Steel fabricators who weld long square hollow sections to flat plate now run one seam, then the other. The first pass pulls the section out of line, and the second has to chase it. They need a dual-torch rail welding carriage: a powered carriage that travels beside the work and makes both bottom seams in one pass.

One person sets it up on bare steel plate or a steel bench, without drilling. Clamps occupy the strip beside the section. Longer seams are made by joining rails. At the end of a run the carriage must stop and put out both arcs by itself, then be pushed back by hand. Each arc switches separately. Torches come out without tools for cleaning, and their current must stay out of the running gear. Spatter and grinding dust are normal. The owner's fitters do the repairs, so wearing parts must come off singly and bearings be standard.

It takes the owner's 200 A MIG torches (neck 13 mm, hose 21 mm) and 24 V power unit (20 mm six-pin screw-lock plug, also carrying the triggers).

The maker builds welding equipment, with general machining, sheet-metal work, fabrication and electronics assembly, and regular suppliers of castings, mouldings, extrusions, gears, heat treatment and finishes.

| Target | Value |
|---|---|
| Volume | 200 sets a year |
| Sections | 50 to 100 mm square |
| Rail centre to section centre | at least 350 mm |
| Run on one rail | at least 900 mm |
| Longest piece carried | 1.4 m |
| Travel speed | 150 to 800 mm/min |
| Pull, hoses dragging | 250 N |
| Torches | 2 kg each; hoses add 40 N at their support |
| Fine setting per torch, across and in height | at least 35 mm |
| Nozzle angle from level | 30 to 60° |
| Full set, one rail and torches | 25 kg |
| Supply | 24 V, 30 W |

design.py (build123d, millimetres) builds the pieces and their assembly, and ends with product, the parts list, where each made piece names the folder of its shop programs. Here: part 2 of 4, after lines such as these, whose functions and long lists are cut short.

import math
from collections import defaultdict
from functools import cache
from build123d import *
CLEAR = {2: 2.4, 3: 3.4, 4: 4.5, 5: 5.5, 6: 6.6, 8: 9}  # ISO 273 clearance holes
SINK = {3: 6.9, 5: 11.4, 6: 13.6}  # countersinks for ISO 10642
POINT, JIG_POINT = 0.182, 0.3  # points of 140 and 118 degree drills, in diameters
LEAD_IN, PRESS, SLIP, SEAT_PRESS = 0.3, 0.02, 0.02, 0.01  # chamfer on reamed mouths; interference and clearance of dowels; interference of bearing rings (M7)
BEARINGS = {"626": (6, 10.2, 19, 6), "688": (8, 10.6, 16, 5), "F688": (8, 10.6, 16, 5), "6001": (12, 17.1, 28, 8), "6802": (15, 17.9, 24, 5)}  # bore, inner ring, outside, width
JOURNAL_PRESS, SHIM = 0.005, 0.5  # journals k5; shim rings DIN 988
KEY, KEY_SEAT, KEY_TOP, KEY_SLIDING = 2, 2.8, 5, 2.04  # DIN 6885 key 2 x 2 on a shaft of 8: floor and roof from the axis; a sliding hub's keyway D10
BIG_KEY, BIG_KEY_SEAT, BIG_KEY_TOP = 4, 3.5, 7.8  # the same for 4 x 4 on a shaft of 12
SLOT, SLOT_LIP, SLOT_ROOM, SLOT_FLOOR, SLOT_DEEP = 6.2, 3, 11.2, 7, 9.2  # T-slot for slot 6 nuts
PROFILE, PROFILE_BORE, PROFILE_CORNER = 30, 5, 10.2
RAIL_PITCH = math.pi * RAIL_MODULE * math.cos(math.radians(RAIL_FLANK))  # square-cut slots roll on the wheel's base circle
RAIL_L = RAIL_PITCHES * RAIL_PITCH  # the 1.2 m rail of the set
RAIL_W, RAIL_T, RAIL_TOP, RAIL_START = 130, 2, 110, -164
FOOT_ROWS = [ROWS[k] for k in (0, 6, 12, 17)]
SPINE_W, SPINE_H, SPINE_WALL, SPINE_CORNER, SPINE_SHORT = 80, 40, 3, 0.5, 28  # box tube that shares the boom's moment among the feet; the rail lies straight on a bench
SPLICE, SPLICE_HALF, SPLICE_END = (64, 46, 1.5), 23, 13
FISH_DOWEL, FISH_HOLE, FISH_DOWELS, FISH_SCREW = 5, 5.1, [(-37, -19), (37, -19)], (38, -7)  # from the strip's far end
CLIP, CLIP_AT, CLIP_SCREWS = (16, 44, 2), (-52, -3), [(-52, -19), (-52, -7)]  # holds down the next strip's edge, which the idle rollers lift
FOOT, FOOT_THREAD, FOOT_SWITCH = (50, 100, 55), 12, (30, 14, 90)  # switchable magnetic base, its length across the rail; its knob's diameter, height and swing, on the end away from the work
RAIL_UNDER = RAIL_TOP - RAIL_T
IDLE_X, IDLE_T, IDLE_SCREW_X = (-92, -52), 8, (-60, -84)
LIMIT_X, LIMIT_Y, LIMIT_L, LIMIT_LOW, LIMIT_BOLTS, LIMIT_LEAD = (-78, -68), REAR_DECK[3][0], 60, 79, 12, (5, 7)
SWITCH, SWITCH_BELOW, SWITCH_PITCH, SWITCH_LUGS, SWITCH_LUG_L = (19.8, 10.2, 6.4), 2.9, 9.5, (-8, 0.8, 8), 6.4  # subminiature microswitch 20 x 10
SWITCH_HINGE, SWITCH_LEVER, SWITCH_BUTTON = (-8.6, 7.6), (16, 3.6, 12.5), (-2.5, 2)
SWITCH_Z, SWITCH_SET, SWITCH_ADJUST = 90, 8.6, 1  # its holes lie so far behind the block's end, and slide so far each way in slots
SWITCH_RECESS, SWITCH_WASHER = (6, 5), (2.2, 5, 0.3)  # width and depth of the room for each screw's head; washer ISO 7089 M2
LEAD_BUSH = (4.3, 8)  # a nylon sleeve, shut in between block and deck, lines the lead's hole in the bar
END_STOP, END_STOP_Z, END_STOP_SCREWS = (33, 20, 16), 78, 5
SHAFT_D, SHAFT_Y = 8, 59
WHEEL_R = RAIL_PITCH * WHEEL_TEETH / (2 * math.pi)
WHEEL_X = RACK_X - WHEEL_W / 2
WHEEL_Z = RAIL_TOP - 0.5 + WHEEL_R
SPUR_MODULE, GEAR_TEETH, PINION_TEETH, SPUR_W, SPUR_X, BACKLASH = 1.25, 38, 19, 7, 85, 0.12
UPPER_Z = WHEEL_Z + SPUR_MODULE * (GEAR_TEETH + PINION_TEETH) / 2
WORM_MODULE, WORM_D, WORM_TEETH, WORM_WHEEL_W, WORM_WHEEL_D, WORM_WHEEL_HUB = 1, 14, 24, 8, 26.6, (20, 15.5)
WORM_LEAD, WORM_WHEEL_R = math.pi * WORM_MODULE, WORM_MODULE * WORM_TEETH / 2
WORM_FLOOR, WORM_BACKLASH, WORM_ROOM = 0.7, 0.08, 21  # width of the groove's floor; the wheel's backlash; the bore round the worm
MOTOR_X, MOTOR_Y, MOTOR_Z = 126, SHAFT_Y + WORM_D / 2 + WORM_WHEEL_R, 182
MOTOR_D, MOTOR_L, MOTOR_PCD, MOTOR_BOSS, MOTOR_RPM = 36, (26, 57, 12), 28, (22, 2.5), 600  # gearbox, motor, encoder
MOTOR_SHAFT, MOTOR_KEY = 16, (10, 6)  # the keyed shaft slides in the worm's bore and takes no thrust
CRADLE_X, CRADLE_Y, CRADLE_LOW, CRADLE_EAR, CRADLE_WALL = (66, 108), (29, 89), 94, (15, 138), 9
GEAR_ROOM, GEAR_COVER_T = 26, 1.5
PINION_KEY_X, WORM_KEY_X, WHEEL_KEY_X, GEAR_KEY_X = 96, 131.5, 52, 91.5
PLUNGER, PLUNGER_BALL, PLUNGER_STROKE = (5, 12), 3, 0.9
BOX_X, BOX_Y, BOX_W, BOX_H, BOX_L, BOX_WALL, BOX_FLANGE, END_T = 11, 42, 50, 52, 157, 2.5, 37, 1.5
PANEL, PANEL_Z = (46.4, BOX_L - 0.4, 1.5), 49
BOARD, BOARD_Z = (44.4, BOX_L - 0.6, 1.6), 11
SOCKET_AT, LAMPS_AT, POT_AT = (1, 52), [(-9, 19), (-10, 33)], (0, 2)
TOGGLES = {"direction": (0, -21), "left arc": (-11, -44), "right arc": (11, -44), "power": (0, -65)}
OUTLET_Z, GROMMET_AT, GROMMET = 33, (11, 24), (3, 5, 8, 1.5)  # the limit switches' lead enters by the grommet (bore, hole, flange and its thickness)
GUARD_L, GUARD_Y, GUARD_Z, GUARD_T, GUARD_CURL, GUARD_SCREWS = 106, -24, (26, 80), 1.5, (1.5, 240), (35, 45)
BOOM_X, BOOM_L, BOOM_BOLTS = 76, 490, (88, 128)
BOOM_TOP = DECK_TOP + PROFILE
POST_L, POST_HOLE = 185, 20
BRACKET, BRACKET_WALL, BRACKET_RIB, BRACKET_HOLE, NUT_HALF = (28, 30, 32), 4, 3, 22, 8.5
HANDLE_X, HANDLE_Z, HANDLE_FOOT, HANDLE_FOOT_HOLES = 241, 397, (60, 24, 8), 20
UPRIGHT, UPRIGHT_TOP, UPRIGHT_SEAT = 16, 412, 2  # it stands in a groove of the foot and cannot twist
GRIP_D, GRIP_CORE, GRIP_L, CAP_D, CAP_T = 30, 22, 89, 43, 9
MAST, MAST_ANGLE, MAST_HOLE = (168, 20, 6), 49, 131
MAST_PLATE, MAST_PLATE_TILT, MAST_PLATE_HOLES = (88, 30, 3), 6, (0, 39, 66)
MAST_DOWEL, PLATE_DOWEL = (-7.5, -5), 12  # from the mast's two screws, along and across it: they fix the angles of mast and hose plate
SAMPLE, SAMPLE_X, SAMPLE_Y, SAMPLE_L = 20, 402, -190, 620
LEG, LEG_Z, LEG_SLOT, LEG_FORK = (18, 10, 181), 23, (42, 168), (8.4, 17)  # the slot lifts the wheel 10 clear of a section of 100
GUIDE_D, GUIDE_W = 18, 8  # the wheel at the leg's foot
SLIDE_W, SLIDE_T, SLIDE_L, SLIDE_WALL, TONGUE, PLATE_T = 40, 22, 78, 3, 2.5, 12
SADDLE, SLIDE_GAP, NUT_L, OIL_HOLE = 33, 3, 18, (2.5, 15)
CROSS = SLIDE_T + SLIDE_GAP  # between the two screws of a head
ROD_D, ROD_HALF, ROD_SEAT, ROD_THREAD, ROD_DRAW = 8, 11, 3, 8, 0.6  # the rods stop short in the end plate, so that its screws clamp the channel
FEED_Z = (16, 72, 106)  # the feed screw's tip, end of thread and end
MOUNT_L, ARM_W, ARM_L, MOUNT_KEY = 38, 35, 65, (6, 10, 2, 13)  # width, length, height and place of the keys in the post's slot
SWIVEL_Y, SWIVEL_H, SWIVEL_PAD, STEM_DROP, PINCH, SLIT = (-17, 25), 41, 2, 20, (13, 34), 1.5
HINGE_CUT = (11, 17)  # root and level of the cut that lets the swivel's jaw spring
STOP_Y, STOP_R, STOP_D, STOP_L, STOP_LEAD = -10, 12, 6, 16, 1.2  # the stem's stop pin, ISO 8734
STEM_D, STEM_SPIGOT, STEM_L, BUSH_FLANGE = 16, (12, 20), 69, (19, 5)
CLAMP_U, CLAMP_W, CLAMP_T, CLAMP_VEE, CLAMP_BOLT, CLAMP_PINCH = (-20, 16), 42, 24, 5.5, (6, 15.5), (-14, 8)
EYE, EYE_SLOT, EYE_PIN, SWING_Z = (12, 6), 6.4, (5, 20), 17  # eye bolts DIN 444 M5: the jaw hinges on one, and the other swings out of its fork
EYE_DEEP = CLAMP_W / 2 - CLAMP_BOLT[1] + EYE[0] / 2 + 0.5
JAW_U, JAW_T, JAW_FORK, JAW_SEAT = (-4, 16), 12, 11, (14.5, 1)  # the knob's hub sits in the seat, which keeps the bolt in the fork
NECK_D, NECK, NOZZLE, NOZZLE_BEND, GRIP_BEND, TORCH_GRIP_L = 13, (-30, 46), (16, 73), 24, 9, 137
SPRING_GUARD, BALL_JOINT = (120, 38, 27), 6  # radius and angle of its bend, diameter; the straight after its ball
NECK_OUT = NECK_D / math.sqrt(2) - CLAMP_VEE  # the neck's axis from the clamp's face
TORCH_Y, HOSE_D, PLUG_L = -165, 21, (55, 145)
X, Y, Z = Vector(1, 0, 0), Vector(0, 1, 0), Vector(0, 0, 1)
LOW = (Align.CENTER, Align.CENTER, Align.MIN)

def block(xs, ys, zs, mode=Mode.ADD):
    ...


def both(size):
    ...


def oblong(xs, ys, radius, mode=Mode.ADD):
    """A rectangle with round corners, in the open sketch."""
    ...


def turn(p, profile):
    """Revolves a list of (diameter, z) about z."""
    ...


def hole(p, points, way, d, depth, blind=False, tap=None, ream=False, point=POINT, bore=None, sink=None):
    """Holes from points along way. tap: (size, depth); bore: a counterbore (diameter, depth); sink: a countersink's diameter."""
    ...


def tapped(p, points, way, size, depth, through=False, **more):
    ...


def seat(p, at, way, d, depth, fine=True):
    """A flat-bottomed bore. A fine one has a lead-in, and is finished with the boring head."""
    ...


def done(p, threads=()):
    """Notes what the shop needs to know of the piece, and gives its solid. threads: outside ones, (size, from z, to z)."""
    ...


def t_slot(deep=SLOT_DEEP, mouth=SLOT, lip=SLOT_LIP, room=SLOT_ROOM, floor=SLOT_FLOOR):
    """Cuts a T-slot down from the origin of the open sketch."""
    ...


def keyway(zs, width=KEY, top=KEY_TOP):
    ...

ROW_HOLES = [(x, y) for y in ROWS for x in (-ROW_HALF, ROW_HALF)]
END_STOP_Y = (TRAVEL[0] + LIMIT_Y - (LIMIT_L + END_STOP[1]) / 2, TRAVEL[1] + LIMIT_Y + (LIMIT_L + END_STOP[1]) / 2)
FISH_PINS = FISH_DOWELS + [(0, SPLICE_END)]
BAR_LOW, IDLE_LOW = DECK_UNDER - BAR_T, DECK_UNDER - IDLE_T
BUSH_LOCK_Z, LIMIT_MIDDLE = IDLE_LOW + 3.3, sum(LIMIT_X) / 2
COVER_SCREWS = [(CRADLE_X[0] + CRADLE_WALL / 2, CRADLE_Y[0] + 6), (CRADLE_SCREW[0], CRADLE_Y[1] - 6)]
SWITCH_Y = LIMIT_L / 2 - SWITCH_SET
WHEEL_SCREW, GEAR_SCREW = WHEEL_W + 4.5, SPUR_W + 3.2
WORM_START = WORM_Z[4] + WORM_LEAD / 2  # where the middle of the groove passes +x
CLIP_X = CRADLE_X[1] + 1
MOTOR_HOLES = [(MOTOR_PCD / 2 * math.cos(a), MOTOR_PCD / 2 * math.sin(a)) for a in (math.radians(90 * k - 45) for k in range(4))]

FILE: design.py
@cache
def make_panel():
    with BuildPart() as p:
        with BuildSketch():
            RectangleRounded(*PANEL[:2], 1)
            for d, places in ((20.4, [SOCKET_AT]), (7.4, [POT_AT]), (6.4, LAMPS_AT + list(TOGGLES.values()))):  # GX20 socket, M7 and M6 bushes
                with Locations(*places):
                    Circle(d / 2, mode=Mode.SUBTRACT)
        extrude(amount=PANEL[2])
    return done(p)


@cache
def make_guard():
    """Stands on z = 0 against the wall x = 0; its top edge is curled outward."""
    (r, angle), high = GUARD_CURL, GUARD_Z[1] - GUARD_Z[0]
    with BuildPart() as p:
        block((-GUARD_T, 0), both(GUARD_L), (0, high))
        revolve(p.faces().sort_by(Axis.Z)[-1], Axis((-GUARD_T - r, 0, high), -Y), angle)
        hole(p, [(0, y, GUARD_SCREWS[1] - GUARD_Z[0]) for y in (-GUARD_SCREWS[0], GUARD_SCREWS[0])], -X, CLEAR[3], GUARD_T)
    return done(p)


@cache
def make_control_board():
    with BuildPart() as p:
        Box(*BOARD, align=LOW)
    return done(p)


# ================================================================ boom, handle, mast and guide leg
@cache
def profile_section():
    with BuildSketch() as s:
        RectangleRounded(PROFILE, PROFILE, 1.5)
        with PolarLocations(PROFILE / 2, 4), Locations(Rot(0, 0, -90)):
            t_slot()
        Circle(PROFILE_BORE / 2, mode=Mode.SUBTRACT)
        with GridLocations(2 * PROFILE_CORNER, 2 * PROFILE_CORNER, 2, 2):
            Circle(PROFILE_BORE / 2, mode=Mode.SUBTRACT)
    return s.sketch


def profile_bar(length, bolts):
    """A length of profile along z; the bolts' heads sink into the slot on +y."""
    section = profile_section()
    with BuildPart() as p:
        p.section = section
        extrude(section, amount=length, dir=Z)
        hole(p, [(0, PROFILE / 2, z) for z in bolts], -Y, 6.1, PROFILE, bore=(10.5, SLOT_DEEP))
    return done(p)


@cache
def make_boom():
    return profile_bar(BOOM_L, [x - BOOM_X for x in BOOM_BOLTS])


@cache
def make_post():
    return profile_bar(POST_L, [POST_HOLE])


@cache
def make_handle_foot():
    with BuildPart() as p:
        with BuildSketch():
            RectangleRounded(*HANDLE_FOOT[:2], 1.5)
        extrude(amount=HANDLE_FOOT[2])
        block(both(UPRIGHT + 0.2), both(HANDLE_FOOT[1]), (HANDLE_FOOT[2] - UPRIGHT_SEAT, HANDLE_FOOT[2]), Mode.SUBTRACT)
        hole(p, [(-HANDLE_FOOT_HOLES, 0, 0), (HANDLE_FOOT_HOLES, 0, 0)], Z, CLEAR[6], HANDLE_FOOT[2])
        hole(p, [(0, 0, 0)], Z, CLEAR[6], HANDLE_FOOT[2] - UPRIGHT_SEAT, sink=SINK[6])
    return done(p)


UPRIGHT_Z = BOOM_TOP + HANDLE_FOOT[2] - UPRIGHT_SEAT


@cache
def make_upright():
    with BuildPart() as p:
        Box(UPRIGHT, UPRIGHT, UPRIGHT_TOP - UPRIGHT_Z, align=LOW)
        tapped(p, [(0, 0, 0)], Z, 6, 16)
        hole(p, [(0, UPRIGHT / 2, HANDLE_Z - UPRIGHT_Z)], -Y, CLEAR[8], UPRIGHT)
        pin = Vector(*MAST_DOWEL).rotate(Axis.Z, MAST_ANGLE)
        hole(p, [(pin.X, -UPRIGHT / 2, HANDLE_Z - UPRIGHT_Z + pin.Y)], Y, 4 - PRESS, UPRIGHT, ream=True)
    return done(p)


@cache
def make_handle_bar():
    with BuildPart() as p:
        turn(p, [(0, 0), (GRIP_CORE - 1, 0), (GRIP_CORE, 0.5), (GRIP_CORE, GRIP_L - 1), (GRIP_CORE - 2, GRIP_L), (0, GRIP_L)])
        tapped(p, [(0, 0, 0)], Z, 8, 19)
        tapped(p, [(0, 0, GRIP_L)], -Z, 8, 15)
    return done(p)


@cache
def make_handle_cap():
    with BuildPart() as p:
        turn(p, [(0, 0), (CAP_D - 1, 0), (CAP_D, 0.5), (CAP_D, CAP_T - 0.8), (CAP_D - 1.6, CAP_T), (0, CAP_T)])
        tapped(p, [(0, 0, CAP_T)], -Z, 8, CAP_T, through=True)
    return done(p)


@cache
def make_mast():
    length, w, t = MAST
    with BuildPart() as p:
        with BuildSketch():
            oblong((-12, length - 12), both(w), 4)
            Circle(CLEAR[8] / 2, mode=Mode.SUBTRACT)
            with Locations((MAST_HOLE, 0)):
                Circle(CLEAR[6] / 2, mode=Mode.SUBTRACT)
        extrude(amount=t)
        hole(p, [(*MAST_DOWEL, 0)], Z, 4 + SLIP, t, ream=True)
        hole(p, [(MAST_HOLE + PLATE_DOWEL, 0, t)], -Z, 5 - PRESS, t, ream=True)
    return done(p)


@cache
def make_mast_plate():
    length, w, t = MAST_PLATE
    with BuildPart() as p:
        with BuildSketch():
            oblong((-10, length - 10), both(w), 6)
            with Locations(*[(x, 0) for x in MAST_PLATE_HOLES]):
                Circle(CLEAR[6] / 2, mode=Mode.SUBTRACT)
            with Locations(Rot(0, 0, MAST_ANGLE - MAST_PLATE_TILT) * Pos(PLATE_DOWEL, 0)):
                Circle(FISH_HOLE / 2, mode=Mode.SUBTRACT)
        extrude(amount=t)
    return done(p)


GUIDE_Z = SAMPLE + GUIDE_D / 2


@cache
def make_guide_leg():
    w, t, high = LEG
    with BuildPart() as p:
        Box(w, t, high, align=LOW)
        with BuildSketch(Plane.XZ):
            with Locations((0, sum(LEG_SLOT) / 2)):
                SlotCenterToCenter(LEG_SLOT[1] - LEG_SLOT[0], CLEAR[6], rotation=90)
            oblong(both(LEG_FORK[0]), (-10, LEG_FORK[1]), 3)
        extrude(amount=t, both=True, mode=Mode.SUBTRACT)
        hole(p, [(w / 2, 0, GUIDE_Z - LEG_Z)], -X, 4 - PRESS, w, ream=True)
    return done(p)


@cache
def make_guide_wheel():
    h = GUIDE_W / 2
    with BuildPart() as p:
        turn(p, [(0, -h), (GUIDE_D - 1, -h), (GUIDE_D, 0.5 - h), (GUIDE_D, h - 0.5), (GUIDE_D - 1, h), (0, h)])
        hole(p, [(0, 0, h)], -Z, 4.05, GUIDE_W, ream=True)
    return done(p)


# ================================================================ heads. A slide runs along its z, from the block at z = 0 to the knob, and is open toward -y
def tongue(z):
    """The step that locates a slide's channel on the block at either end."""
    block(both(SLIDE_W - 2 * SLIDE_WALL - 0.3), (-SLIDE_T / 2, SLIDE_T / 2 - SLIDE_WALL - 0.15), (z, z + TONGUE))


def rod_sockets(p):
    tapped(p, [(x, 0, TONGUE) for x in (-ROD_HALF, ROD_HALF)], -Z, 6, ROD_SEAT + ROD_THREAD + 1.5, bore=(ROD_D + 0.05, ROD_SEAT))


@cache
def make_slide_channel():
    with BuildPart() as p:
        with BuildSketch() as s:
            RectangleRounded(SLIDE_W, SLIDE_T, 1)
            with Locations((0, -SLIDE_WALL)):
                Rectangle(SLIDE_W - 2 * SLIDE_WALL, SLIDE_T, mode=Mode.SUBTRACT)
            with Locations(*[(x, y) for x in both(SLIDE_W) for y in (-3, 3)]):  # two fine grooves along each side
                Rectangle(0.9, 0.9, rotation=45, mode=Mode.SUBTRACT)
        p.section = s.sketch
        extrude(amount=SLIDE_L)
        hole(p, [(-SLIDE_W / 2, 0, OIL_HOLE[1])], X, OIL_HOLE[0], SLIDE_WALL)
    return done(p)


@cache
def make_slide_end_plate():
    inner = SLIDE_L - TONGUE
    with BuildPart() as p:
        block(both(SLIDE_W), both(SLIDE_T), (SLIDE_L, SLIDE_L + PLATE_T))
        tongue(inner)
        hole(p, [(0, 0, inner)], Z, 8, PLATE_T + TONGUE, ream=True, bore=(12, TONGUE))
        hole(p, [(x, 0, inner) for x in (-ROD_HALF, ROD_HALF)], Z, CLEAR[5], PLATE_T + TONGUE, bore=(ROD_D + 0.05, ROD_SEAT + ROD_DRAW))
        hole(p, [(x, 0, SLIDE_L + PLATE_T) for x in (-ROD_HALF, ROD_HALF)], -Z, CLEAR[5], 4, sink=SINK[5])
    return done(p)


ROD_Z = (TONGUE - ROD_SEAT, SLIDE_L - TONGUE + ROD_SEAT)


@cache
def make_guide_rod():
    a, b = ROD_Z
    with BuildPart() as p:
        turn(p, [(0, a - ROD_THREAD), (4.6, a - ROD_THREAD), (6, a - ROD_THREAD + 0.7), (6, a - 1.6), (4.6, a - 1.6), (4.6, a), (ROD_D, a), (ROD_D, b - 0.4), (ROD_D - 0.8, b), (0, b)])
        tapped(p, [(0, 0, b)], -Z, 5, 10)
    return done(p, [(6, a - ROD_THREAD, a - 1.6)])


KNOB_Z, KNOB_SCREW, FEED_FLAT, FEED_NOTCH = SLIDE_L + PLATE_T + SHIM + 0.05, 5, 3, 4.4  # collar and knob hold the end plate between them, with 0.05 of float


@cache
def make_feed_screw():
    tip, run_out, end = FEED_Z
    collar = SLIDE_L - TONGUE + 0.1
    with BuildPart() as p:
        turn(p, [(0, tip), (6.4, tip), (8, tip + 0.8), (8, run_out), (6.2, run_out), (6.2, collar), (11.5, collar), (11.5, SLIDE_L), (7.95, SLIDE_L), (7.95, end - 0.5), (6.95, end), (0, end)])
        block((FEED_FLAT, 8), both(8), [KNOB_Z + KNOB_SCREW + z for z in both(FEED_NOTCH)], Mode.SUBTRACT)  # the set screw stands in this notch, and keeps the knob on
    return done(p, [(8, tip, run_out)])


@cache
def make_saddle():
    """Carries the cross slide's rods along x through the origin and the height slide's along z."""
    half, deep = SADDLE / 2, SLIDE_T / 2 - SLIDE_WALL - 0.5
    with BuildPart() as p:
        block(both(SADDLE), (-CROSS - deep, deep), both(SADDLE))
        for way, across, centre in ((X, Z, Vector()), (Z, X, -Y * CROSS)):
            mouth = centre - way * half
            hole(p, [mouth - across * ROD_HALF, mouth + across * ROD_HALF], way, ROD_D + 0.04, SADDLE, ream=True)
            tapped(p, [mouth], way, 8, SADDLE, through=True, bore=(8.5, SADDLE - NUT_L))
    return done(p)


def mount(arm):
    """Closes a cross slide and keys into a post's slot: on its closed side, or through an arm on its open side."""
    w, length, high, place = MOUNT_KEY
    face, out = (-SLIDE_T / 2 - arm, -1) if arm else (SLIDE_T / 2, 1)
    middle = -MOUNT_L / 2
    with BuildPart() as p:
        block(both(SLIDE_W), both(SLIDE_T), (-MOUNT_L, 0))
        tongue(0)
        if arm:
            block(both(SLIDE_W), (face, -SLIDE_T / 2), (-MOUNT_L, ARM_W - MOUNT_L))
            with BuildSketch(Plane.YZ.offset(SLIDE_W / 2)):  # lightening pocket from below
                oblong((face + 20, -SLIDE_T / 2), (4 - MOUNT_L, ARM_W - MOUNT_L - 4), 6.5)
            extrude(amount=12 - SLIDE_W, mode=Mode.SUBTRACT)
        with BuildSketch(Plane(origin=(0, face, middle), x_dir=X, z_dir=out * Y)):
            with Locations((-place, 0), (place, 0)):
                SlotOverall(length, w)
        extrude(amount=high)
        rod_sockets(p)
        tapped(p, [(0, face, middle)], -out * Y, 6, 11.5)
        if arm:  # spare tapped holes in the arm's top
            tapped(p, [(-SLIDE_W / 2, y, middle - 1.5 + z) for y in (-14, -32) for z in (-9.5, 9.5)], X, 5, 7)
    return done(p)


@cache
def make_short_mount():
    return mount(0)


@cache
def make_long_mount():
    return mount(ARM_L)


STOP_WINDOW = (21, STOP_D + 0.4, 18)  # length, width and depth of the window that gives the stem 90 degrees


@cache
def make_swivel_block():
    with BuildPart() as p:
        block(both(SLIDE_W), SWIVEL_Y, (-SWIVEL_H, -SWIVEL_PAD))
        block(both(SLIDE_W), both(SLIDE_T), (-SWIVEL_PAD, 0))
        tongue(0)
        with BuildSketch(Plane.YZ.offset(SLIDE_W / 2)):
            with Locations((STOP_Y, -STEM_DROP)):
                SlotOverall(*STOP_WINDOW[:2], rotation=90)
        extrude(amount=-STOP_WINDOW[2], mode=Mode.SUBTRACT)
        block(both(SLIT), SWIVEL_Y, (-SWIVEL_H, -STEM_DROP), Mode.SUBTRACT)
        block((-SLIDE_W / 2, -HINGE_CUT[0]), SWIVEL_Y, [z - HINGE_CUT[1] for z in both(SLIT)], Mode.SUBTRACT)
        rod_sockets(p)
        hole(p, [(0, SWIVEL_Y[1], -STEM_DROP)], -Y, STEM_D, SWIVEL_Y[1] - SWIVEL_Y[0], ream=True)
        hole(p, [(-SLIDE_W / 2, PINCH[0], -PINCH[1])], X, CLEAR[6], SLIDE_W / 2)
        tapped(p, [(SLIDE_W / 2, PINCH[0], -PINCH[1])], -X, 6, SLIDE_W / 2, through=True)
    return done(p)


def slide_y(side):
    """The planes of a head's cross screw and height screw."""
    cross = -1.5 * PROFILE - SLIDE_T / 2 - (0 if side > 0 else ARM_L)
    return cross, cross - side * CROSS


CLAMP_Y = TORCH_Y + NECK_OUT + CLAMP_T  # the clamp block's back
STEM_Y = CLAMP_Y + BUSH_FLANGE[1]  # the stem's shoulder


def stop_pin(side):
    """Place and direction of a head's stop pin in the stem; it lies level when the nozzle stands at 45 degrees."""
    a = math.radians(45 + NOZZLE_BEND)
    return Vector(0, 0, STEM_Y - slide_y(side)[1] + side * STOP_Y), Vector(-side * math.cos(a), math.sin(a))


@cache
def make_stem():
    """Its z points away from the posts, from the shoulder."""
    d, (spigot, length) = STEM_D - 0.03, STEM_SPIGOT
    with BuildPart() as p:
        turn(p, [(0, -STEM_L), (d - 1.6, -STEM_L), (d, 0.8 - STEM_L), (d, 0), (spigot - 0.04, 0), (spigot - 0.04, length - 1), (spigot - 1, length), (0, length)])
        for side in (-1, 1):  # one hole for either head
            at, way = stop_pin(side)
            hole(p, [at + way * (d / 2)], -way, STOP_D - PRESS, d / 2 + STOP_L - STOP_R + 1, blind=True, ream=True, point=JIG_POINT)
    return done(p)


@cache
def make_insulating_bush():
    (flange, t), (bore, length) = BUSH_FLANGE, STEM_SPIGOT
    with BuildPart() as p:
        turn(p, [(0, 0), (flange, 0), (flange, t), (STEM_D - 0.02, t), (STEM_D - 0.02, length + 1.5), (STEM_D - 1, length + 2), (0, length + 2)])
        hole(p, [(0, 0, 0)], Z, bore, length + 2, ream=True)
    return done(p)


def vee(xs, z, way):
    """A 90 degree groove along x in the face at z."""
    groove = Face(Wire.make_polygon([(xs[0], -CLAMP_VEE, z), (xs[0], CLAMP_VEE, z), (xs[0], 0, z + way * CLAMP_VEE)]))
    extrude(groove, amount=xs[1] - xs[0], dir=X, mode=Mode.SUBTRACT)


@cache
def make_clamp_block():
    """The neck lies along x in its face; the stem enters at z = 0."""
    (u, n), (pin, long) = CLAMP_BOLT, EYE_PIN
    with BuildPart() as p:
        with BuildSketch():
            oblong(CLAMP_U, both(CLAMP_W), 2)
        extrude(amount=CLAMP_T)
        with BuildSketch(Plane.XZ.offset(-CLAMP_W / 2)):  # the swing bolt's slot
            with Locations((u, CLAMP_T)):
                SlotCenterToCenter(2 * (CLAMP_T - SWING_Z + EYE[0] / 2), EYE_SLOT, rotation=90)
        extrude(amount=EYE_DEEP, mode=Mode.SUBTRACT)
        p.blank, p.holes = p.part, []
        vee(CLAMP_U, CLAMP_T, -1)
        block((CLAMP_U[0], 0), both(SLIT), (0, CLAMP_T), Mode.SUBTRACT)
        hole(p, [(0, 0, 0)], Z, STEM_D, CLAMP_T, ream=True)
        tapped(p, [(u, -n, 0)], Z, 5, CLAMP_T, through=True, bore=(CLEAR[5], CLAMP_T / 2))  # the heel's bolt is screwed out for necks up to 22
        hole(p, [(CLAMP_U[1], n, SWING_Z)], -X, pin - PRESS, long + 1, blind=True, ream=True, point=JIG_POINT)
        hole(p, [(CLAMP_PINCH[0], CLAMP_W / 2, CLAMP_PINCH[1])], -Y, CLEAR[5], CLAMP_W / 2, bore=(9.5, 5))
        tapped(p, [(CLAMP_PINCH[0], -CLAMP_W / 2, CLAMP_PINCH[1])], Y, 5, CLAMP_W / 2, through=True)
    return done(p)


@cache
def make_clamp_jaw():
    """Forked at both ends: it hinges on the heel's eye, and the swing bolt drops into its toe."""
    (u, n), (d, deep) = CLAMP_BOLT, JAW_SEAT
    with BuildPart() as p:
        with BuildSketch():
            oblong(JAW_U, both(CLAMP_W + 1), 2)
            with Locations((u, -CLAMP_W / 2), (u, CLAMP_W / 2)):
                SlotCenterToCenter(CLAMP_W - 2 * JAW_FORK, EYE_SLOT, rotation=90, mode=Mode.SUBTRACT)
        extrude(amount=JAW_T)
        seat(p, (u, n, JAW_T), -Z, d, deep, fine=False)
        hole(p, [(JAW_U[1], -n, JAW_T / 2)], -X, EYE_PIN[0] - PRESS, JAW_U[1] - JAW_U[0], ream=True)
        vee(JAW_U, 0, 1)
    return done(p)


# ================================================================ standard parts and bought units
SCREW_HEADS = {  # diameter, height and key
    "ISO4762": {2: (3.8, 2, 1.5), 3: (5.5, 3, 2.5), 4: (7, 4, 3), 5: (8.5, 5, 4), 6: (10, 6, 5)},
    "ISO7380": {6: (10.5, 3.3, 4), 8: (14, 4.4, 5)},
    "ISO7045": {3: (5.6, 2.4, 0), 4: (8, 3.1, 0), 5: (9.5, 3.7, 0)},
    "ISO10642": {3: (6.72, 0, 2), 5: (11.2, 0, 3), 6: (13.44, 0, 4)},
    "ISO4026": {4: (4, 0, 2), 8: (8, 0, 4)},
}


def turned(profile):
    with BuildPart() as p:
        turn(p, profile)
    return p.part


@cache
def make_screw(standard, d, length):
    head, high, key = SCREW_HEADS[standard][d]
    shank = [(0, -length), (0.8 * d, -length), (d, 0.1 * d - length)]
    top = {"ISO4762": [(d, 0), (head, 0), (head, 0.9 * high), (0.9 * head, high)], "ISO10642": [(d, (d - head) / 2), (head, 0)], "ISO4026": [(d, 0)]}.get(
        standard, [(d, 0), (head, 0), (head, 0.3 * high), (0.88 * head, 0.62 * high), (0.7 * head, 0.87 * high), (0.5 * head, high)])
    with BuildPart() as p:
        turn(p, shank + top + [(0, high)])
        with BuildSketch(Plane.XY.offset(high)):
            if key:
                RegularPolygon(key / 2, 6, major_radius=False)
            else:
                Rectangle(0.5 * head, 0.18 * d)
                Rectangle(0.18 * d, 0.5 * head)
        extrude(amount=-0.42 * d, mode=Mode.SUBTRACT)
    return p.part


@cache
def make_nut(d, flats, high):
    with BuildPart() as p:
        with BuildSketch():
            RegularPolygon(flats / 2, 6, major_radius=False)
            Circle(d / 2, mode=Mode.SUBTRACT)
        extrude(amount=high)
    return p.part


@cache
def make_lock_nut():
    with BuildPart() as p:
        add(make_nut(6, 10, 5.2))
        turn(p, [(6, 5.2), (9.4, 5.2), (8, 7), (6, 7)])
    return p.part


@cache
def make_ring(bore, outside, high):
    return turned([(bore, 0), (outside, 0), (outside, high), (bore, high)])


@cache
def make_pin(d, length):
    return turned([(0, 0), (0.8 * d, 0), (d, 0.1 * d), (d, length - 0.1 * d), (0.8 * d, length), (0, length)])


@cache
def make_stop_pin():
    with BuildPart() as p:
        with Locations((0, 0, STOP_LEAD)):
            Cylinder(STOP_D / 2, STOP_L - STOP_LEAD, align=LOW)
        fillet(p.edges().sort_by(Axis.Z)[-1], 0.08 * STOP_D)
        Cone(STOP_D / 2 - STOP_LEAD * math.tan(math.radians(15)), STOP_D / 2, STOP_LEAD, align=LOW)
    return p.part


@cache
def make_stud(d, length):
    return turned([(0, -length), (0.8 * d, -length), (d, 0.1 * d - length), (d, -0.1 * d), (0.8 * d, 0), (0, 0)])


@cache
def make_inner_ring(name):
    bore, inner, _, wide = BEARINGS[name]
    return turned([(bore + 0.6, 0), (inner, 0), (inner, wide), (bore + 0.6, wide), (bore, wide - 0.3), (bore, 0.3)])


@cache
def make_outer_ring(name):
    _, inner, outside, wide = BEARINGS[name]
    rim = [(outside, wide - 1), (outside + 2, wide - 1), (outside + 2, wide)] if name[0] == "F" else [(outside, wide - 0.3), (outside - 0.6, wide)]
    return turned([(inner + 0.6, 0), (outside - 0.6, 0), (outside, 0.3), *rim, (inner + 0.6, wide)])


@cache
def make_slot_nut(d):
    """Its shoulders lie on z = 0, the slot runs along x."""
    half = [(3.3, -5), (5.3, -3.2), (5.3, 0), (2.95, 0), (2.95, 0.9)]
    with BuildPart() as p:
        with BuildSketch(Plane.YZ):
            Polygon(*half, *[(-y, z) for y, z in half[::-1]], align=None)
        extrude(amount=NUT_HALF, both=True)
        Cylinder(d / 2, 12, mode=Mode.SUBTRACT)
    return p.part


@cache
def make_corner_bracket():
    """Its corner lies on the x axis and the foot runs to +y. Tabs key it into both profiles and keep the nuts in line."""
    (w, foot, high), tab = BRACKET, both(SLOT - 0.3)
    with BuildPart() as p:
        with BuildSketch(Plane.YZ):
            Polygon((0, 0), (foot, 0), (foot, BRACKET_WALL + 2), (BRACKET_WALL + 2, high), (0, high), align=None)
        extrude(amount=w / 2, both=True)
        with BuildSketch(Plane.XY.offset(BRACKET_WALL)):
            oblong(both(w - 2 * BRACKET_RIB), (BRACKET_WALL, 2 * foot), 2)
        extrude(amount=high, mode=Mode.SUBTRACT)
        for side in (-1, 1):
            block((side * (NUT_HALF + 0.1), side * w / 2), [PROFILE / 2 + y for y in tab], (0.1 - SLOT_LIP, 0))
        block(tab, (0.1 - SLOT_LIP, 0), (BRACKET_WALL, BRACKET_HOLE - NUT_HALF - 0.1))
        hole(p, [(0, PROFILE / 2, BRACKET_WALL)], -Z, CLEAR[6], BRACKET_WALL)
        hole(p, [(0, 0, BRACKET_HOLE)], Y, CLEAR[6], BRACKET_WALL)
    return p.part


@cache
def make_sample_bar():
    with BuildPart() as p:
        with BuildSketch():
            RectangleRounded(SAMPLE, SAMPLE, 1)
            with PolarLocations(SAMPLE / 2, 4), Locations(Rot(0, 0, -90)):
                t_slot(6, 4.2, 1.8, 8.4, 4.6)
            Circle(2.1, mode=Mode.SUBTRACT)
        extrude(amount=SAMPLE_L)
    return p.part


@cache
def make_key(length, size=KEY):
    with BuildPart() as p:
        with BuildSketch():
            SlotOverall(length, size)
        extrude(amount=size)
    return p.part


@cache
def make_circlip():
    with BuildPart() as p:
        with BuildSketch():
            with Locations((0, 0.3)):
                Circle(5)
            with Locations((0, -4.7)):
                RectangleRounded(6.6, 4.4, 1)
            Circle(3.8, mode=Mode.SUBTRACT)
            Rectangle(1.8, 8, align=(Align.CENTER, Align.MAX), mode=Mode.SUBTRACT)
        extrude(amount=0.8)
    return p.part


@cache
def make_magnetic_base():
    with BuildPart() as p:
        with BuildSketch():
            RectangleRounded(*FOOT[:2], 2)
        extrude(amount=FOOT[2])
        chamfer(p.faces().sort_by(Axis.Z)[-1].edges(), 1)
        tapped(p, [(0, 0, FOOT[2])], -Z, 8, FOOT_THREAD)
        hole(p, [(0, FOOT[1] / 2, FOOT[2] / 2)], -Y, 12.1, 10)
    return p.part


@cache
def make_base_switch():
    """It stands on the base's end face, z = 0, and turns the magnet inside."""
    d, high, _ = FOOT_SWITCH
    with BuildPart() as p:
        turn(p, [(0, -9.9), (12, -9.9), (12, 0.2), (d, 0.2), (d, 3), (0, 3)])
        with BuildSketch(Plane.XY.offset(3)):
            SlotOverall(d - 2, 8)
        extrude(amount=high - 3)
    return p.part


def worm_gap(off):
    """The gap that the worm sweeps in its wheel, in the plane so far off the middle; the gap lies on +x."""
    pitch, slope, lead, flanks, roots = WORM_D / 2, math.tan(math.radians(20)), WORM_LEAD / (2 * math.pi), [], []
    near, tip, deep = 5.9, *(math.sqrt((pitch + high * WORM_MODULE) ** 2 - off ** 2) for high in (1, 1.25))

    def swept(u, side, touching=True):
        """The worm's flank at u from its axis, rolled to where it touches the wheel, or else to the line of centres."""
        r = math.hypot(u, off)
        height = side * (WORM_LEAD / 4 + WORM_BACKLASH / 2 - (r - pitch) * slope) + lead * math.atan2(off, u)
        along = (u - pitch) / (side * slope * u / r + lead * off / r ** 2) if touching else 0
        return Vector(WORM_WHEEL_R + pitch - u, along, off).rotate(Axis.Z, math.degrees((height - along) / WORM_WHEEL_R))

    for side in (-1, 1):
        flanks.append([swept(near + (tip - near) * k / 4, side) for k in range(5)])
        roots.append(swept(deep, side, False))
    a, b = flanks
    return Face(Wire([Edge.make_spline(a), *Wire.make_polygon([a[-1], *roots, b[-1]], close=False).edges(), Edge.make_spline(b[::-1]), Edge.make_line(b[0], a[0])]))

@cache
def make_worm_wheel():
    """Throated: its teeth wrap the worm and bear along a line. A tooth stands on +x."""
    half, (d, end), (bore, nose, _, _) = WORM_WHEEL_W / 2, WORM_WHEEL_HUB, BEARINGS["6001"]
    gap = Solid.make_loft([worm_gap((half + 0.2) * k / 2).outer_wire() for k in range(-2, 3)])
    with BuildPart() as p:
        turn(p, [(bore, -half), (WORM_WHEEL_D, -half), (WORM_WHEEL_D, half), (d, half), (d, end - 1), (nose, end - 1), (nose, end), (bore, end)])
        Torus(MOTOR_Y - SHAFT_Y, WORM_D / 2 - WORM_MODULE, mode=Mode.SUBTRACT)
        with PolarLocations(0, WORM_TEETH, 180 / WORM_TEETH):
            add(gap, mode=Mode.SUBTRACT)
        keyway((-half, end), BIG_KEY, BIG_KEY_TOP)
    return p.part


@cache
def make_plunger_body():
    """Its nose lies on z = 0, and is rolled in over the ball."""
    (d, length), r = PLUNGER, PLUNGER_BALL / 2
    lip = 0.12 * r
    mouth = math.sqrt(r * r - (r - PLUNGER_STROKE - lip) ** 2) + 0.02
    with BuildPart() as p:
        with Locations((0, 0, -length / 2)):
            Cylinder(d / 2, length)
        chamfer(p.edges().filter_by(GeomType.CIRCLE), 0.08 * d)
        with Locations((0, 0, -lip / 2)):
            Cylinder(mouth, lip, mode=Mode.SUBTRACT)
        with Locations((0, 0, -lip - 0.3 * length)):
            Cylinder(r + 0.05, 0.6 * length, mode=Mode.SUBTRACT)
        block(both(2 * d), both(0.8), (-length, 0.9 - length), Mode.SUBTRACT)
    return p.part


@cache
def make_plunger_ball():
    with BuildPart() as p:
        with Locations((0, 0, PLUNGER_STROKE - PLUNGER_BALL / 2)):
            Sphere(PLUNGER_BALL / 2)
    return p.part


# A microswitch lies on a broad side, with its holes on the x axis and its lever toward +y.
@cache
def make_switch_case():
    (length, high, t), wide, (x, d) = SWITCH, SWITCH_LEVER[1], SWITCH_BUTTON
    top = high - SWITCH_BELOW
    with BuildPart() as p:
        block(both(length), (-SWITCH_BELOW, top), (0, t))
        chamfer(p.edges().filter_by(Axis.Z), 0.4)
        with Locations(*[(x, 0, t / 2) for x in both(SWITCH_PITCH)]):
            Cylinder(2.35 / 2, t, mode=Mode.SUBTRACT)
        with Locations((x, top - 1.4, t / 2)):
            Box(d + 0.9, 2.8, d + 0.1, mode=Mode.SUBTRACT)
        with Locations((*SWITCH_HINGE, t / 2)):
            Cylinder(0.65, wide + 0.2, mode=Mode.SUBTRACT)
        with BuildSketch(Plane.XY.offset(t - 1.2)):  # joint of case and cover
            with Locations((0, top - high / 2)):
                Rectangle(length, high)
                Rectangle(length - 0.4, high - 0.4, mode=Mode.SUBTRACT)
        extrude(amount=0.15, mode=Mode.SUBTRACT)
    return p.part


@cache
def make_switch_lever():
    (reach, wide, lift), (x, d), middle = SWITCH_LEVER, SWITCH_BUTTON, SWITCH[2] / 2
    foot, head = SWITCH[1] - SWITCH_BELOW - 1, SWITCH_HINGE[1] + (x - SWITCH_HINGE[0]) * math.tan(math.radians(lift)) - 0.1
    with BuildPart() as p:
        with Locations(Pos(*SWITCH_HINGE, middle) * Rot(0, 0, lift)):
            Cylinder(0.6, wide)
            with Locations((reach / 2, 0, 0)):
                Box(reach, 0.3, wide)
        with Locations((x, (foot + head) / 2, middle)):  # the button, which follows the lever
            Cylinder(d / 2, head - foot, rotation=(90, 0, 0))
    return p.part


@cache
def make_switch_lugs():
    with BuildPart() as p:
        with Locations(*[(x, -SWITCH_BELOW - SWITCH_LUG_L / 2, SWITCH[2] / 2) for x in SWITCH_LUGS]):
            Box(0.5, SWITCH_LUG_L, 3.2)
        with Locations(*[(x, 2.2 - SWITCH_BELOW - SWITCH_LUG_L, SWITCH[2] / 2) for x in SWITCH_LUGS]):
            Cylinder(0.8, 2, rotation=(0, 90, 0), mode=Mode.SUBTRACT)
    return p.part


@cache
def make_grommet():
    bore, neck, d, t = GROMMET
    half = [(bore, END_T / 2 + t), (d - 1, END_T / 2 + t), (d, END_T / 2 + t - 0.5), (d, END_T / 2), (neck, END_T / 2)]
    return turned(half + [(a, -z) for a, z in half[::-1]])


@cache
def make_cable_bush():
    bore, d = LEAD_BUSH
    with BuildPart() as p:
        Cylinder(d / 2, IDLE_T, align=LOW)
        chamfer(p.edges().filter_by(GeomType.CIRCLE), 0.2)
        Cylinder(bore / 2, IDLE_T, align=LOW, mode=Mode.SUBTRACT)
    return p.part


@cache
def make_eye_bolt(length):
    """The eye's hole lies along x through the origin, and the shank points to -z."""
    d, wide = EYE
    with BuildPart() as p:
        Sphere(d / 2, rotation=(0, 90, 0))
        block(both(wide), both(d + 1), both(d + 1), Mode.INTERSECT)
        turn(p, [(0, -length), (4, -length), (5, 0.5 - length), (5, 0), (0, 0)])
        Cylinder(EYE_PIN[0] / 2 + 0.02, d, rotation=(0, 90, 0), mode=Mode.SUBTRACT)
    return p.part


@cache
def make_gear_motor():
    """The gearbox's face lies on z = 0 and the shaft points to +z."""
    (gear, can, encoder), (boss, high) = MOTOR_L, MOTOR_BOSS
    with BuildPart() as p:
        turn(p, [(8.2, -7), (8.2, high), (boss, high), (boss, 0), (MOTOR_D, 0), (MOTOR_D, -gear), (MOTOR_D - 0.2, -gear), (MOTOR_D - 0.2, -gear - can), (28, -gear - can), (28, -gear - can - encoder), (0, -gear - can - encoder), (0, -7)])
        with Locations(*MOTOR_HOLES):
            Cylinder(1.5, 14, mode=Mode.SUBTRACT)
    return p.part


@cache
def make_motor_shaft():
    z, length = MOTOR_KEY
    with BuildPart() as p:
        turn(p, [(0, -6.9), (7.97, -6.9), (7.97, MOTOR_SHAFT - 0.4), (7.2, MOTOR_SHAFT), (0, MOTOR_SHAFT)])
        with Locations(Plane(origin=(KEY_SEAT, 0, z), x_dir=Z, z_dir=X)):
            add(make_key(length))
    return p.part


@cache
def make_gland():
    with BuildPart() as p:
        turn(p, [(5, -5), (8, -5), (8, 0), (10, 0), (10, 9), (11, 9), (11, 18), (8.5, 21), (8.5, 26), (5, 26)])
        add(make_nut(8, 11, 3))
    return p.part


def lobed_knob(d, lobes, hub, neck, high, dish):
    """A moulded hand knob that stands on its hub."""
    with BuildPart() as p:
        with BuildSketch(Plane.XY.offset(neck)) as rim:
            Circle(d / 2)
            with PolarLocations(0.5 * d + 0.09 * d - 0.4 * d / lobes, lobes):
                Circle(0.09 * d + 0.1 * d / lobes, mode=Mode.SUBTRACT)
            fillet(rim.vertices().filter_by(lambda v: math.hypot(v.X, v.Y) > d / 2 - 0.01), 0.08 * d)
        extrude(amount=high - neck)
        Cylinder(hub / 2, neck, align=LOW)
        crown = [(0, 0), (0.86 * d, 0), (0.86 * d, neck), (0.96 * d, neck + 1), (1.01 * d, neck + 3), (1.01 * d, high - 4), (0.96 * d, high - 1.4), (0.84 * d, high), (0.66 * d, high), (0.58 * d, high - dish), (0.36 * d, high - dish), (0.32 * d, high - 0.5), (0, high - 0.5)]
        revolve(Face(Wire.make_polygon([(a / 2, 0, b) for a, b in crown])), Axis.Z, mode=Mode.INTERSECT)
    return p.part


@cache
def make_feed_knob():
    body = lobed_knob(45, 8, 18, 11, 28, 2.5)
    with BuildPart() as p:
        add(body)
        Cylinder(4, 17, align=LOW, mode=Mode.SUBTRACT)
        with Locations((0, 0, 28)):
            Cylinder(3, 6, mode=Mode.SUBTRACT)
        hole(p, [(9, 0, KNOB_SCREW)], -X, 4, 6)
    return p.part


LOCK_STUD = 48


@cache
def make_lock_knob():
    body = lobed_knob(42, 7, 17, 13, 30, 2)
    with BuildPart() as p:
        add(body)
        add(make_stud(6, LOCK_STUD))
        Cylinder(3, 2)
    return p.part


@cache
def make_clamp_knob():
    body = lobed_knob(32, 5, 14, 9, 20, 1.5)
    with BuildPart() as p:
        add(body)
        Cylinder(2.5, 60, mode=Mode.SUBTRACT)
    return p.part


@cache
def make_foam_grip():
    return turned([(GRIP_CORE, 0), (GRIP_D - 3, 0), (GRIP_D, 2), (GRIP_D, GRIP_L - 1), (GRIP_D - 1, GRIP_L), (GRIP_CORE, GRIP_L)])


@cache
def make_socket(d, front, flange, back):
    """A GX panel socket: its flange lies behind the panel, on z = 0."""
    with BuildPart() as p:
        turn(p, [(0, -back), (d, -back), (d, -2), (flange, -2), (flange, 0), (d, 0), (d, front), (d - 2.4, front), (d - 2.4, 1), (0, 1)])
        with PolarLocations(0.25 * d, 6), Locations((0, 0, -back - 1.5)):
            Cylinder(0.05 * d + 0.1, 3)
    return p.part


@cache
def make_motor_plug():
    with BuildPart() as p:
        turn(p, [(0, 1.2), (9.3, 1.2), (9.3, 9.5), (12, 9.5), (12, 4.5), (15, 4.5), (15, 13), (13, 13), (13, 26), (10, 29), (10, 34), (5, 34), (5, 26), (0, 26)])
    return p.part


@cache
def make_socket_cap():
    with BuildPart() as p:
        turn(p, [(19.8, 0), (23.5, 0), (23.5, 9.5), (21.5, 11), (0, 11), (0, 9), (19.8, 9)])
        with BuildSketch(Plane.XY.offset(9)):  # pull tab and strap
            SlotOverall(38, 8)
        extrude(amount=2)
    return p.part


@cache
def make_toggle():
    """The case seats behind the panel on z = 0; the lever swings along x."""
    with BuildPart() as p:
        block(both(13.2), both(7.9), (-9.7, 0))
        Cylinder(3, 9, align=LOW)
        with Locations((0, 0, 4.5)):
            Cylinder(2.2, 9, align=LOW, mode=Mode.SUBTRACT)
        with Locations(*[(x, 0, -11.8) for x in (-4.7, 0, 4.7)]):
            Box(0.8, 2, 4.2)
    return p.part


@cache
def make_toggle_lever():
    with BuildPart() as p:
        Sphere(2.16)
        Cone(1, 1.5, 11, align=LOW)
        with Locations((0, 0, 11)):
            Sphere(1.55)
    return p.part


@cache
def make_potentiometer():
    with BuildPart() as p:
        turn(p, [(0, -8.5), (16.5, -8.5), (16.5, 0), (7, 0), (7, 7), (6.1, 7), (6.1, -1.5), (0, -1.5)])
        block(both(14), (-12.5, -4), (-3.3, -1.9))
        with Locations(*[(x, -12, -3.5) for x in (-5, 0, 5)]):
            Box(2.2, 7, 0.5)
    return p.part


@cache
def make_speed_knob():
    with BuildPart() as p:
        turn(p, [(6, 0), (13, 0), (13, 11), (11.6, 12), (0, 12), (0, 8.5), (6, 8.5)])
        with PolarLocations(6.8, 15), Locations((0, 0, 3)):
            Cylinder(0.8, 10, align=LOW, mode=Mode.SUBTRACT)
    return p.part


@cache
def make_lamp():
    """Its bezel lies on the panel's face, z = 0."""
    with BuildPart() as p:
        turn(p, [(0, -11), (6, -11), (6, 0), (7.5, 0), (7.5, 1.2), (5, 1.6), (4.4, 3), (2.5, 3.9), (0, 4.1)])
        with Locations((-1.3, 0, -13), (1.3, 0, -13)):
            Box(0.5, 1, 4)
    return p.part


# A torch lies along its x, from the clamp toward the grip; nozzle and grip both turn toward its +z.
NOZZLE_AT = Pos(NECK[0], 0, 0) * Rot(0, NOZZLE_BEND - 90, 0)
GRIP_AT = Pos(NECK[1], 0, 0) * Rot(0, -GRIP_BEND, 0)
GRIP_ROWS = [(0, 9, -10, 10), (7, 13.5, -15, 16), (24, 15.5, -20, 20), (44, 15, -21, 18), (66, 14, -16, 17), (94, 14.5, -16, 17), (118, 16.5, -19, 21), (TORCH_GRIP_L, 16.5, -20, 21)]  # along, half width, below, above


@cache
def make_torch_neck():
    with BuildPart() as p:
        with Locations(Plane(origin=(NECK[0], 0, 0), z_dir=X)):
            Cylinder(NECK_D / 2, NECK[1] - NECK[0] + 2, align=LOW)
        with Locations((NECK[0], 0, 0)):
            Sphere(NECK_D / 2 + 0.3)
        with Locations(NOZZLE_AT):
            Cylinder(NECK_D / 2 - 0.5, 14, align=LOW)
        with Locations(GRIP_AT * Pos(10, 0, 0)):
            Box(20, 20, 20, mode=Mode.SUBTRACT)
    return p.part


@cache
def make_torch_nozzle():
    d, end = NOZZLE
    with BuildPart() as p:
        turn(p, [(NECK_D - 1, 6.5), (d - 1, 6.5), (d + 0.6, 8), (d + 0.6, 36), (d - 0.6, 36.5), (d - 0.6, 37.5), (d, 38), (d, end - 6), (d - 2, end), (d - 4.5, end), (d - 4, 45), (6, 45), (6, end - 4), (4, end - 1), (0, end - 1), (0, 14), (NECK_D - 1, 14)])
        hole(p, [(d / 2 + 0.3, 0, 13)], -X, 4.5, 1.8)  # well of the screw that holds it on the neck
    return p.part


@cache
def make_torch_grip():
    with BuildPart() as p:
        for x, half, low, high in GRIP_ROWS:
            with BuildSketch(Plane.YZ.offset(x)):
                with Locations((0, (low + high) / 2)):
                    RectangleRounded(2 * half, high - low, 0.85 * half)
        loft()
        with BuildSketch(Plane.XZ):  # seam between the two shells
            Rectangle(3 * TORCH_GRIP_L, 60)
            Polygon(*[(x, low + 1.2) for x, _, low, _ in GRIP_ROWS], *[(x, high - 1.2) for x, _, _, high in GRIP_ROWS[::-1]], align=None, mode=Mode.SUBTRACT)
        extrude(amount=0.3, both=True, mode=Mode.SUBTRACT)
        with BuildSketch(Plane.XZ):  # trigger
            Polygon((8, 8), (40, 8), (40, 23.5), (30, 25), (26, 23), (12, 21), align=None)
        extrude(amount=6, both=True)
        with Locations(*[Plane(origin=(x, side * 13, 0), z_dir=side * Y) for x in (34, 112) for side in (-1, 1)]):  # screw wells
            Cylinder(2.5, 8, align=LOW, mode=Mode.SUBTRACT)
        with Locations((TORCH_GRIP_L, 0, 0)):
            Sphere(SPRING_GUARD[2] / 2 - 0.5, mode=Mode.SUBTRACT)
    return p.part


@cache
def make_spring_guard():
    """Leaves its ball joint along x and bends toward +z."""
    r, angle, d = SPRING_GUARD
    about, start = Axis((BALL_JOINT, 0, r), -Y), Plane.YZ.offset(BALL_JOINT)
    with BuildPart() as p:
        Sphere(d / 2 - 0.55, rotation=(0, 90, 0))
        with BuildSketch(start):
            Circle(d / 2 - 1.3)
            Circle(HOSE_D / 2 + 0.5, mode=Mode.SUBTRACT)
        revolve(axis=about, revolution_arc=angle)
        rib = start * make_ring(d - 4, d, 2.6)
        add([rib.rotate(about, 0.5 + k * (angle - 2) / 17) for k in range(18)])
    return p.part


@cache
def make_torch_plug():
    start, end = PLUG_L
    return turned([(0, start), (33, start), (37, start + 8), (38, start + 35), (35, end - 24), (29, end - 8), (20, end), (0, end)])


@cache
def make_plug_guard():
    """The hose enters at z = 0."""
    ribs = [(25 + 0.3 * k - 1.6 * (k % 2), z) for k in range(14) for z in (3 * k, 3 * k + 3)]
    return turned([(HOSE_D + 1, 0), *ribs, (29, 44), (29, PLUG_L[0]), (0, PLUG_L[0]), (0, 8), (HOSE_D + 1, 8)])


@cache
def make_cord_hook():
    """A coiled ferrule along z, and the wire hook that runs on from it."""
    with BuildPart() as p:
        turn(p, [(5.4, 0), (11, 0), *[(12.5 - 1.2 * (k % 2), 0.8 + 1.1 * k) for k in range(11)], (10, 13), (5.4, 13)])
        with BuildLine(Plane.XZ):
            FilletPolyline((-4, 12), (-6, 27), (-6, 39), (1, 39), (1, 25), radius=3.2)
        with BuildSketch(Plane(origin=(-4, 0, 12), z_dir=(-2, 0, 15))):
            Circle(1)
        sweep()
    return p.part


# ================================================================ places, bodies and order of assembly
# Set screws, the ball plunger, roller axles, guide rods, and the screws of motor, roller bars and handle go in with thread-locker
PLACES, BODIES, JOINS, BOUGHT = defaultdict(list), defaultdict(list, rail=[]), [], {}
SCREW_NAMES = {"ISO4762": "Cap screw", "ISO7380": "Button screw", "ISO7045": "Pan screw", "ISO10642": "Countersunk screw", "ISO4026": "Set screw"}


def facing(at, way, x=None):
    """The place whose z points along way."""
    return Plane(origin=Vector(at), z_dir=way, x_dir=x).location


def axis_of(place, way):
    return (place * Pos(way)).position - place.position


def copy(name, place, body):
    PLACES[name].append(place)
    BODIES[body].append(f"{name}-{len(PLACES[name])}")
    return BODIES[body][-1]


class Bench:
    """The steps of one group; frame takes the group's coordinates to the product's."""

    def __init__(self, body, frame=Pos()):
        self.steps, self.body, self.frame = [], body, frame

    def step(self, copies, way, travel, **more):
        self.steps.append({"put": copies, **({"from": tuple(axis_of(self.frame, way)), "travel": travel} if way is not None else {}), **more})
        return copies

    def put(self, name, places, way=None, travel=30, body=None, **more):
        many = isinstance(places, list)
        copies = self.step([copy(name, self.frame * at, body or self.body) for at in (places if many else [places])], way, travel, **more)
        return copies if many else copies[0]

    def unit(self, parts, way=None, travel=30):
        return self.step([copy(name, self.frame * at, body or self.body) for name, at, body in parts], way, travel)

    def screws(self, standard, d, length, points, way, body=None):
        name = f"{SCREW_NAMES[standard]} M{d}x{length}"
        BOUGHT[name] = {"bought": f"{standard} M{d}x{length}", "finish": "zinc steel"}
        return self.put(name, [facing(at, way) for at in points], way, length + 5, body)

    def slot_nuts(self, d, points, out, along, travel, body=None):
        """Slid in from the profile's end; the points lie on its face."""
        return [self.put(f"Slot nut M{d}", facing(Vector(at) - out * SLOT_LIP, out, along), along, travel, body) for at in points]

    def bearing(self, name, place, way, inner, outer, shaft=None, seat=None, travel=15):
        rings = self.unit([(f"Bearing {name} inner ring", place, inner), (f"Bearing {name} outer ring", place, outer)], way, travel)
        JOINS.extend([ring, on, "press"] for ring, on in zip(rings, (shaft, seat)) if on)
        return rings

    def group(self, name, bench, way, travel, **more):
        self.steps.append({"group": name, "steps": bench.steps})
        self.step([f"@{name}"], way, travel, **more)


JOINTS, STOPS, COUPLES, FOLLOWERS, CABLES, TOOLS = [], [], [], [], [], []


def joint(name, kind, on, at, axis, span=None, stops=(), **more):
    JOINTS.append({"name": name, "type": kind, "on": on, "moves": name, "at": tuple(Vector(at)), "axis": tuple(axis), **({"range": list(span)} if span else {}), **more})
    STOPS.extend({"joint": name, "at": end, "between": list(pair)} for end, pair in zip(span or (), stops) if pair)


def cable(d, finish, *points):
    """Each point is (body, place), or (body, place, direction); a missing direction follows the neighbours."""
    at = [Vector(q[1]) for q in points]
    legs = [(b - a).normalized() for a, b in zip(at, at[1:])]
    ways = [Vector(q[2]) if len(q) > 2 else before + after for q, before, after in zip(points, legs[:1] + legs, legs + legs[-1:])]
    CABLES.append({"d": d, "finish": finish, "through": [[q[0], tuple(a), tuple(w.normalized())] for q, a, w in zip(points, at, ways)]})


def lay_rail(line):
    line.put("Rail spine", Pos(0, RAIL_START, RAIL_UNDER))
    line.put("Rail strip", Pos(0, RAIL_START, RAIL_UNDER), Z)
    line.screws("ISO7045", 5, 12, [(x, RAIL_START + y, RAIL_TOP) for x, y in ROW_HOLES if y not in FOOT_ROWS], Z)
    line.put("Splice plate", Pos(0, RAIL_START, RAIL_TOP), Z)
    line.screws("ISO7045", 5, 12, [(x, RAIL_START + y, RAIL_TOP + SPLICE[2]) for x in (-SPLICE_HALF, SPLICE_HALF) for y in (-SPLICE_END, SPLICE_END)], Z)
    for y, z in ((-SPLICE_END, RAIL_TOP), (SPLICE_END, RAIL_UNDER)):  # the nuts keep the screws until they go into the fish plate of the rail before
        line.put("Nut M5", [facing((x, RAIL_START + y, z), -Z) for x in (-SPLICE_HALF, SPLICE_HALF)], -Z)
    end = RAIL_START + RAIL_L
    fish = Bench("rail", Pos(0, end, RAIL_UNDER))
    plate = fish.put("Fish plate", Pos())
    JOINS.extend([pin, plate, "press"] for pin in fish.put("Dowel 5x10", [Pos(*at, RAIL_T - 10.1) for at in FISH_PINS], Z))
    line.group("fish plate", fish, -Z, 20)
    line.put("Joint clip", Pos(0, end, RAIL_TOP), Z)
    line.screws("ISO7045", 5, 12, [(x, end + y, RAIL_TOP + CLIP[2]) for x, y in CLIP_SCREWS] + [(FISH_SCREW[0], end + FISH_SCREW[1], RAIL_TOP)], Z)


def stand_rail(line):
    """The feet go on after the rollers, which leaves a straight driver room under the axles. The rail is lined up with their magnets off."""
    line.put("Foot pillar", [Pos(0, RAIL_START + y, FOOT[2]) for y in FOOT_ROWS], -Z, SPINE_H + 5)
    for k, y in enumerate(FOOT_ROWS):
        name, knob_at = f"magnet {k + 1}", facing((-FOOT[1] / 2, RAIL_START + y, FOOT[2] / 2), -X, Z)
        pair = line.unit([("Magnetic base", Pos(0, RAIL_START + y, 0) * Rot(0, 0, 90), None), ("Magnetic base switch", knob_at, name)], -Z)
        joint(name, "hinge", "rail", knob_at.position, -X, (0, FOOT_SWITCH[2]), holds_by=pair)
    line.screws("ISO7380", 8, 65, [(0, RAIL_START + y, RAIL_TOP) for y in FOOT_ROWS], Z)
    line.put("Sample bar", facing((SAMPLE_X, SAMPLE_Y, SAMPLE / 2), Y, X), Z)


def switch_at(end):
    """The limit switch that looks toward an end of the rail, -1 or 1; its lever hangs down."""
    return facing((LIMIT_X[1] + (SWITCH[2] if end < 0 else 0), LIMIT_Y + end * SWITCH_Y, SWITCH_Z), end * X, -Z)


def fit_limits(line):
    """Each switch is set with a 0.5 feeler between block and stop, clear of the lever: it is slid toward the stop until it opens,
    and its screws are tightened to 0.15 N m and sealed with lacquer. It then opens 0.5 before the block lands, and is never pressed home."""
    b, side = Bench("travel"), -SPINE_W / 2
    outer, inner, washer = LIMIT_X[0] + SWITCH_RECESS[1], LIMIT_X[1] + SWITCH[2], SWITCH_WASHER[2]
    b.put("Limit block", Pos())
    for end, name, y in zip((-1, 1), ("front limit", "rear limit"), END_STOP_Y):
        at = switch_at(end)
        holes = [(at.position.Y, SWITCH_Z + z) for z in both(SWITCH_PITCH)]
        b.put("Washer M2", [facing((outer, *q), -X) for q in holes], -X)
        b.screws("ISO4762", 2, 16, [(outer - washer, *q) for q in holes], -X)
        *_, lever = b.unit([("Limit switch", at, None), ("Limit switch lugs", at, None), ("Limit switch lever", at, name)], X)
        b.put("Washer M2", [facing((inner, *q), X) for q in holes], X)
        b.put("Nut M2", [facing((inner + washer, *q), X) for q in holes], X)
        stop = line.put("End stop", facing((side, y, END_STOP_Z), -X, Y), -X)
        line.screws("ISO4762", 4, 35, [(side - END_STOP[0] + 4.5, y + k * END_STOP_SCREWS, END_STOP_Z) for k in (-1, 1)], -X)
        joint(name, "hinge", "travel", (at * Pos(*SWITCH_HINGE, SWITCH[2] / 2)).position, axis_of(at, -Z), (0, 10.5))
        FOLLOWERS.append({"joint": name, "between": [lever, stop], "toward": -1})
    line.put("Cable bush", Pos(LIMIT_MIDDLE, LIMIT_Y, IDLE_LOW), -Z, 12, "travel")
    line.group("limit block", b, -X, 30)
    line.screws("ISO4762", 5, 45, [(LIMIT_MIDDLE, LIMIT_Y + k * LIMIT_BOLTS, LIMIT_LOW) for k in (-1, 1)], -Z, "travel")


def on_shaft(x, z, angle):
    """A place on a shaft along x whose key stands at angle from +y."""
    return facing((x, SHAFT_Y, z), X, (0, math.cos(math.radians(angle)), math.sin(math.radians(angle))))


# Angles at which a tooth of the wheel stands in a slot, and each gear's teeth in the gaps of the next
WHEEL_LAG = math.degrees((RAIL_START + round((SHAFT_Y - RAIL_START) / RAIL_PITCH) * RAIL_PITCH - SHAFT_Y) / WHEEL_R)
WHEEL_ANGLE = 90 + WHEEL_LAG
PINION_ANGLE = 270 - 180 / PINION_TEETH - WHEEL_LAG * GEAR_TEETH / PINION_TEETH
WORM_TOOTH_Z = UPPER_Z + math.radians(PINION_ANGLE % (360 / WORM_TEETH)) * WORM_WHEEL_R
WORM_ANGLE = 90 - 360 * (MOTOR_Z - WORM_TOOTH_Z - WORM_START) / WORM_LEAD


def set_screw(bench, d, length, place, side, seat, z, body=None):
    """A set screw whose tip stands at the radius seat, on the +x or -x side of a hub."""
    return bench.screws("ISO4026", d, length, [(place * Pos(side * (seat + length), 0, z)).position], axis_of(place, side * X), body)


def key(bench, name, shaft, x, body, floor=KEY_SEAT):
    return bench.put(name, shaft * facing((floor, 0, x), X, Z), axis_of(shaft, X), 5, body)


def build_drive_bar():
    b, shaft_at, body = Bench("travel"), on_shaft(0, WHEEL_Z, WHEEL_ANGLE), "wheel shaft"
    bar = b.put("Drive bar", Pos())
    spindle = Bench(body)
    spindle.put("Wheel shaft", shaft_at)
    key(spindle, "Key 2x2x10", shaft_at, GEAR_KEY_X, body)
    b.put("Spur gear", shaft_at * Pos(0, 0, SPUR_X), Z, 40, body)
    b.group("wheel shaft", spindle, -X, 75)
    b.bearing("F688", facing((CRADLE_X[1] - 4, SHAFT_Y, WHEEL_Z), X), X, body, "travel", seat=bar)
    b.bearing("F688", facing((CRADLE_X[0] + 4, SHAFT_Y, WHEEL_Z), -X), -X, body, "travel", seat=bar, travel=30)
    b.put("Circlip", shaft_at * Pos(0, 0, CLIP_X + 0.05), X, 8, body)
    key(b, "Key 2x2x10", shaft_at, WHEEL_KEY_X, body)
    b.put("Drive wheel", shaft_at * Pos(0, 0, WHEEL_X), -X, 25, body)
    set_screw(b, 4, 4, shaft_at, -1, SHAFT_D / 2, WHEEL_X + WHEEL_SCREW, body)
    set_screw(b, 4, 4, shaft_at, -1, SHAFT_D / 2, SPUR_X + GEAR_SCREW, body)
    b.put("Gear cover", Pos(), -Z)
    b.screws("ISO7045", 3, 8, [(*at, CRADLE_LOW - GEAR_COVER_T) for at in COVER_SCREWS], -Z)
    joint(body, "hinge", "travel", shaft_at.position + X * SPUR_X, X)
    COUPLES.append({"follows": body, "drive": "travel", "ratio": -math.degrees(1 / WHEEL_R), "between": ["Drive wheel-1", "Rail strip-1"]})
    return b


MOTOR_AT = facing((MOTOR_X, MOTOR_Y, MOTOR_Z), -Z, X)
WORM_AT = MOTOR_AT * Rot(0, 0, WORM_ANGLE)
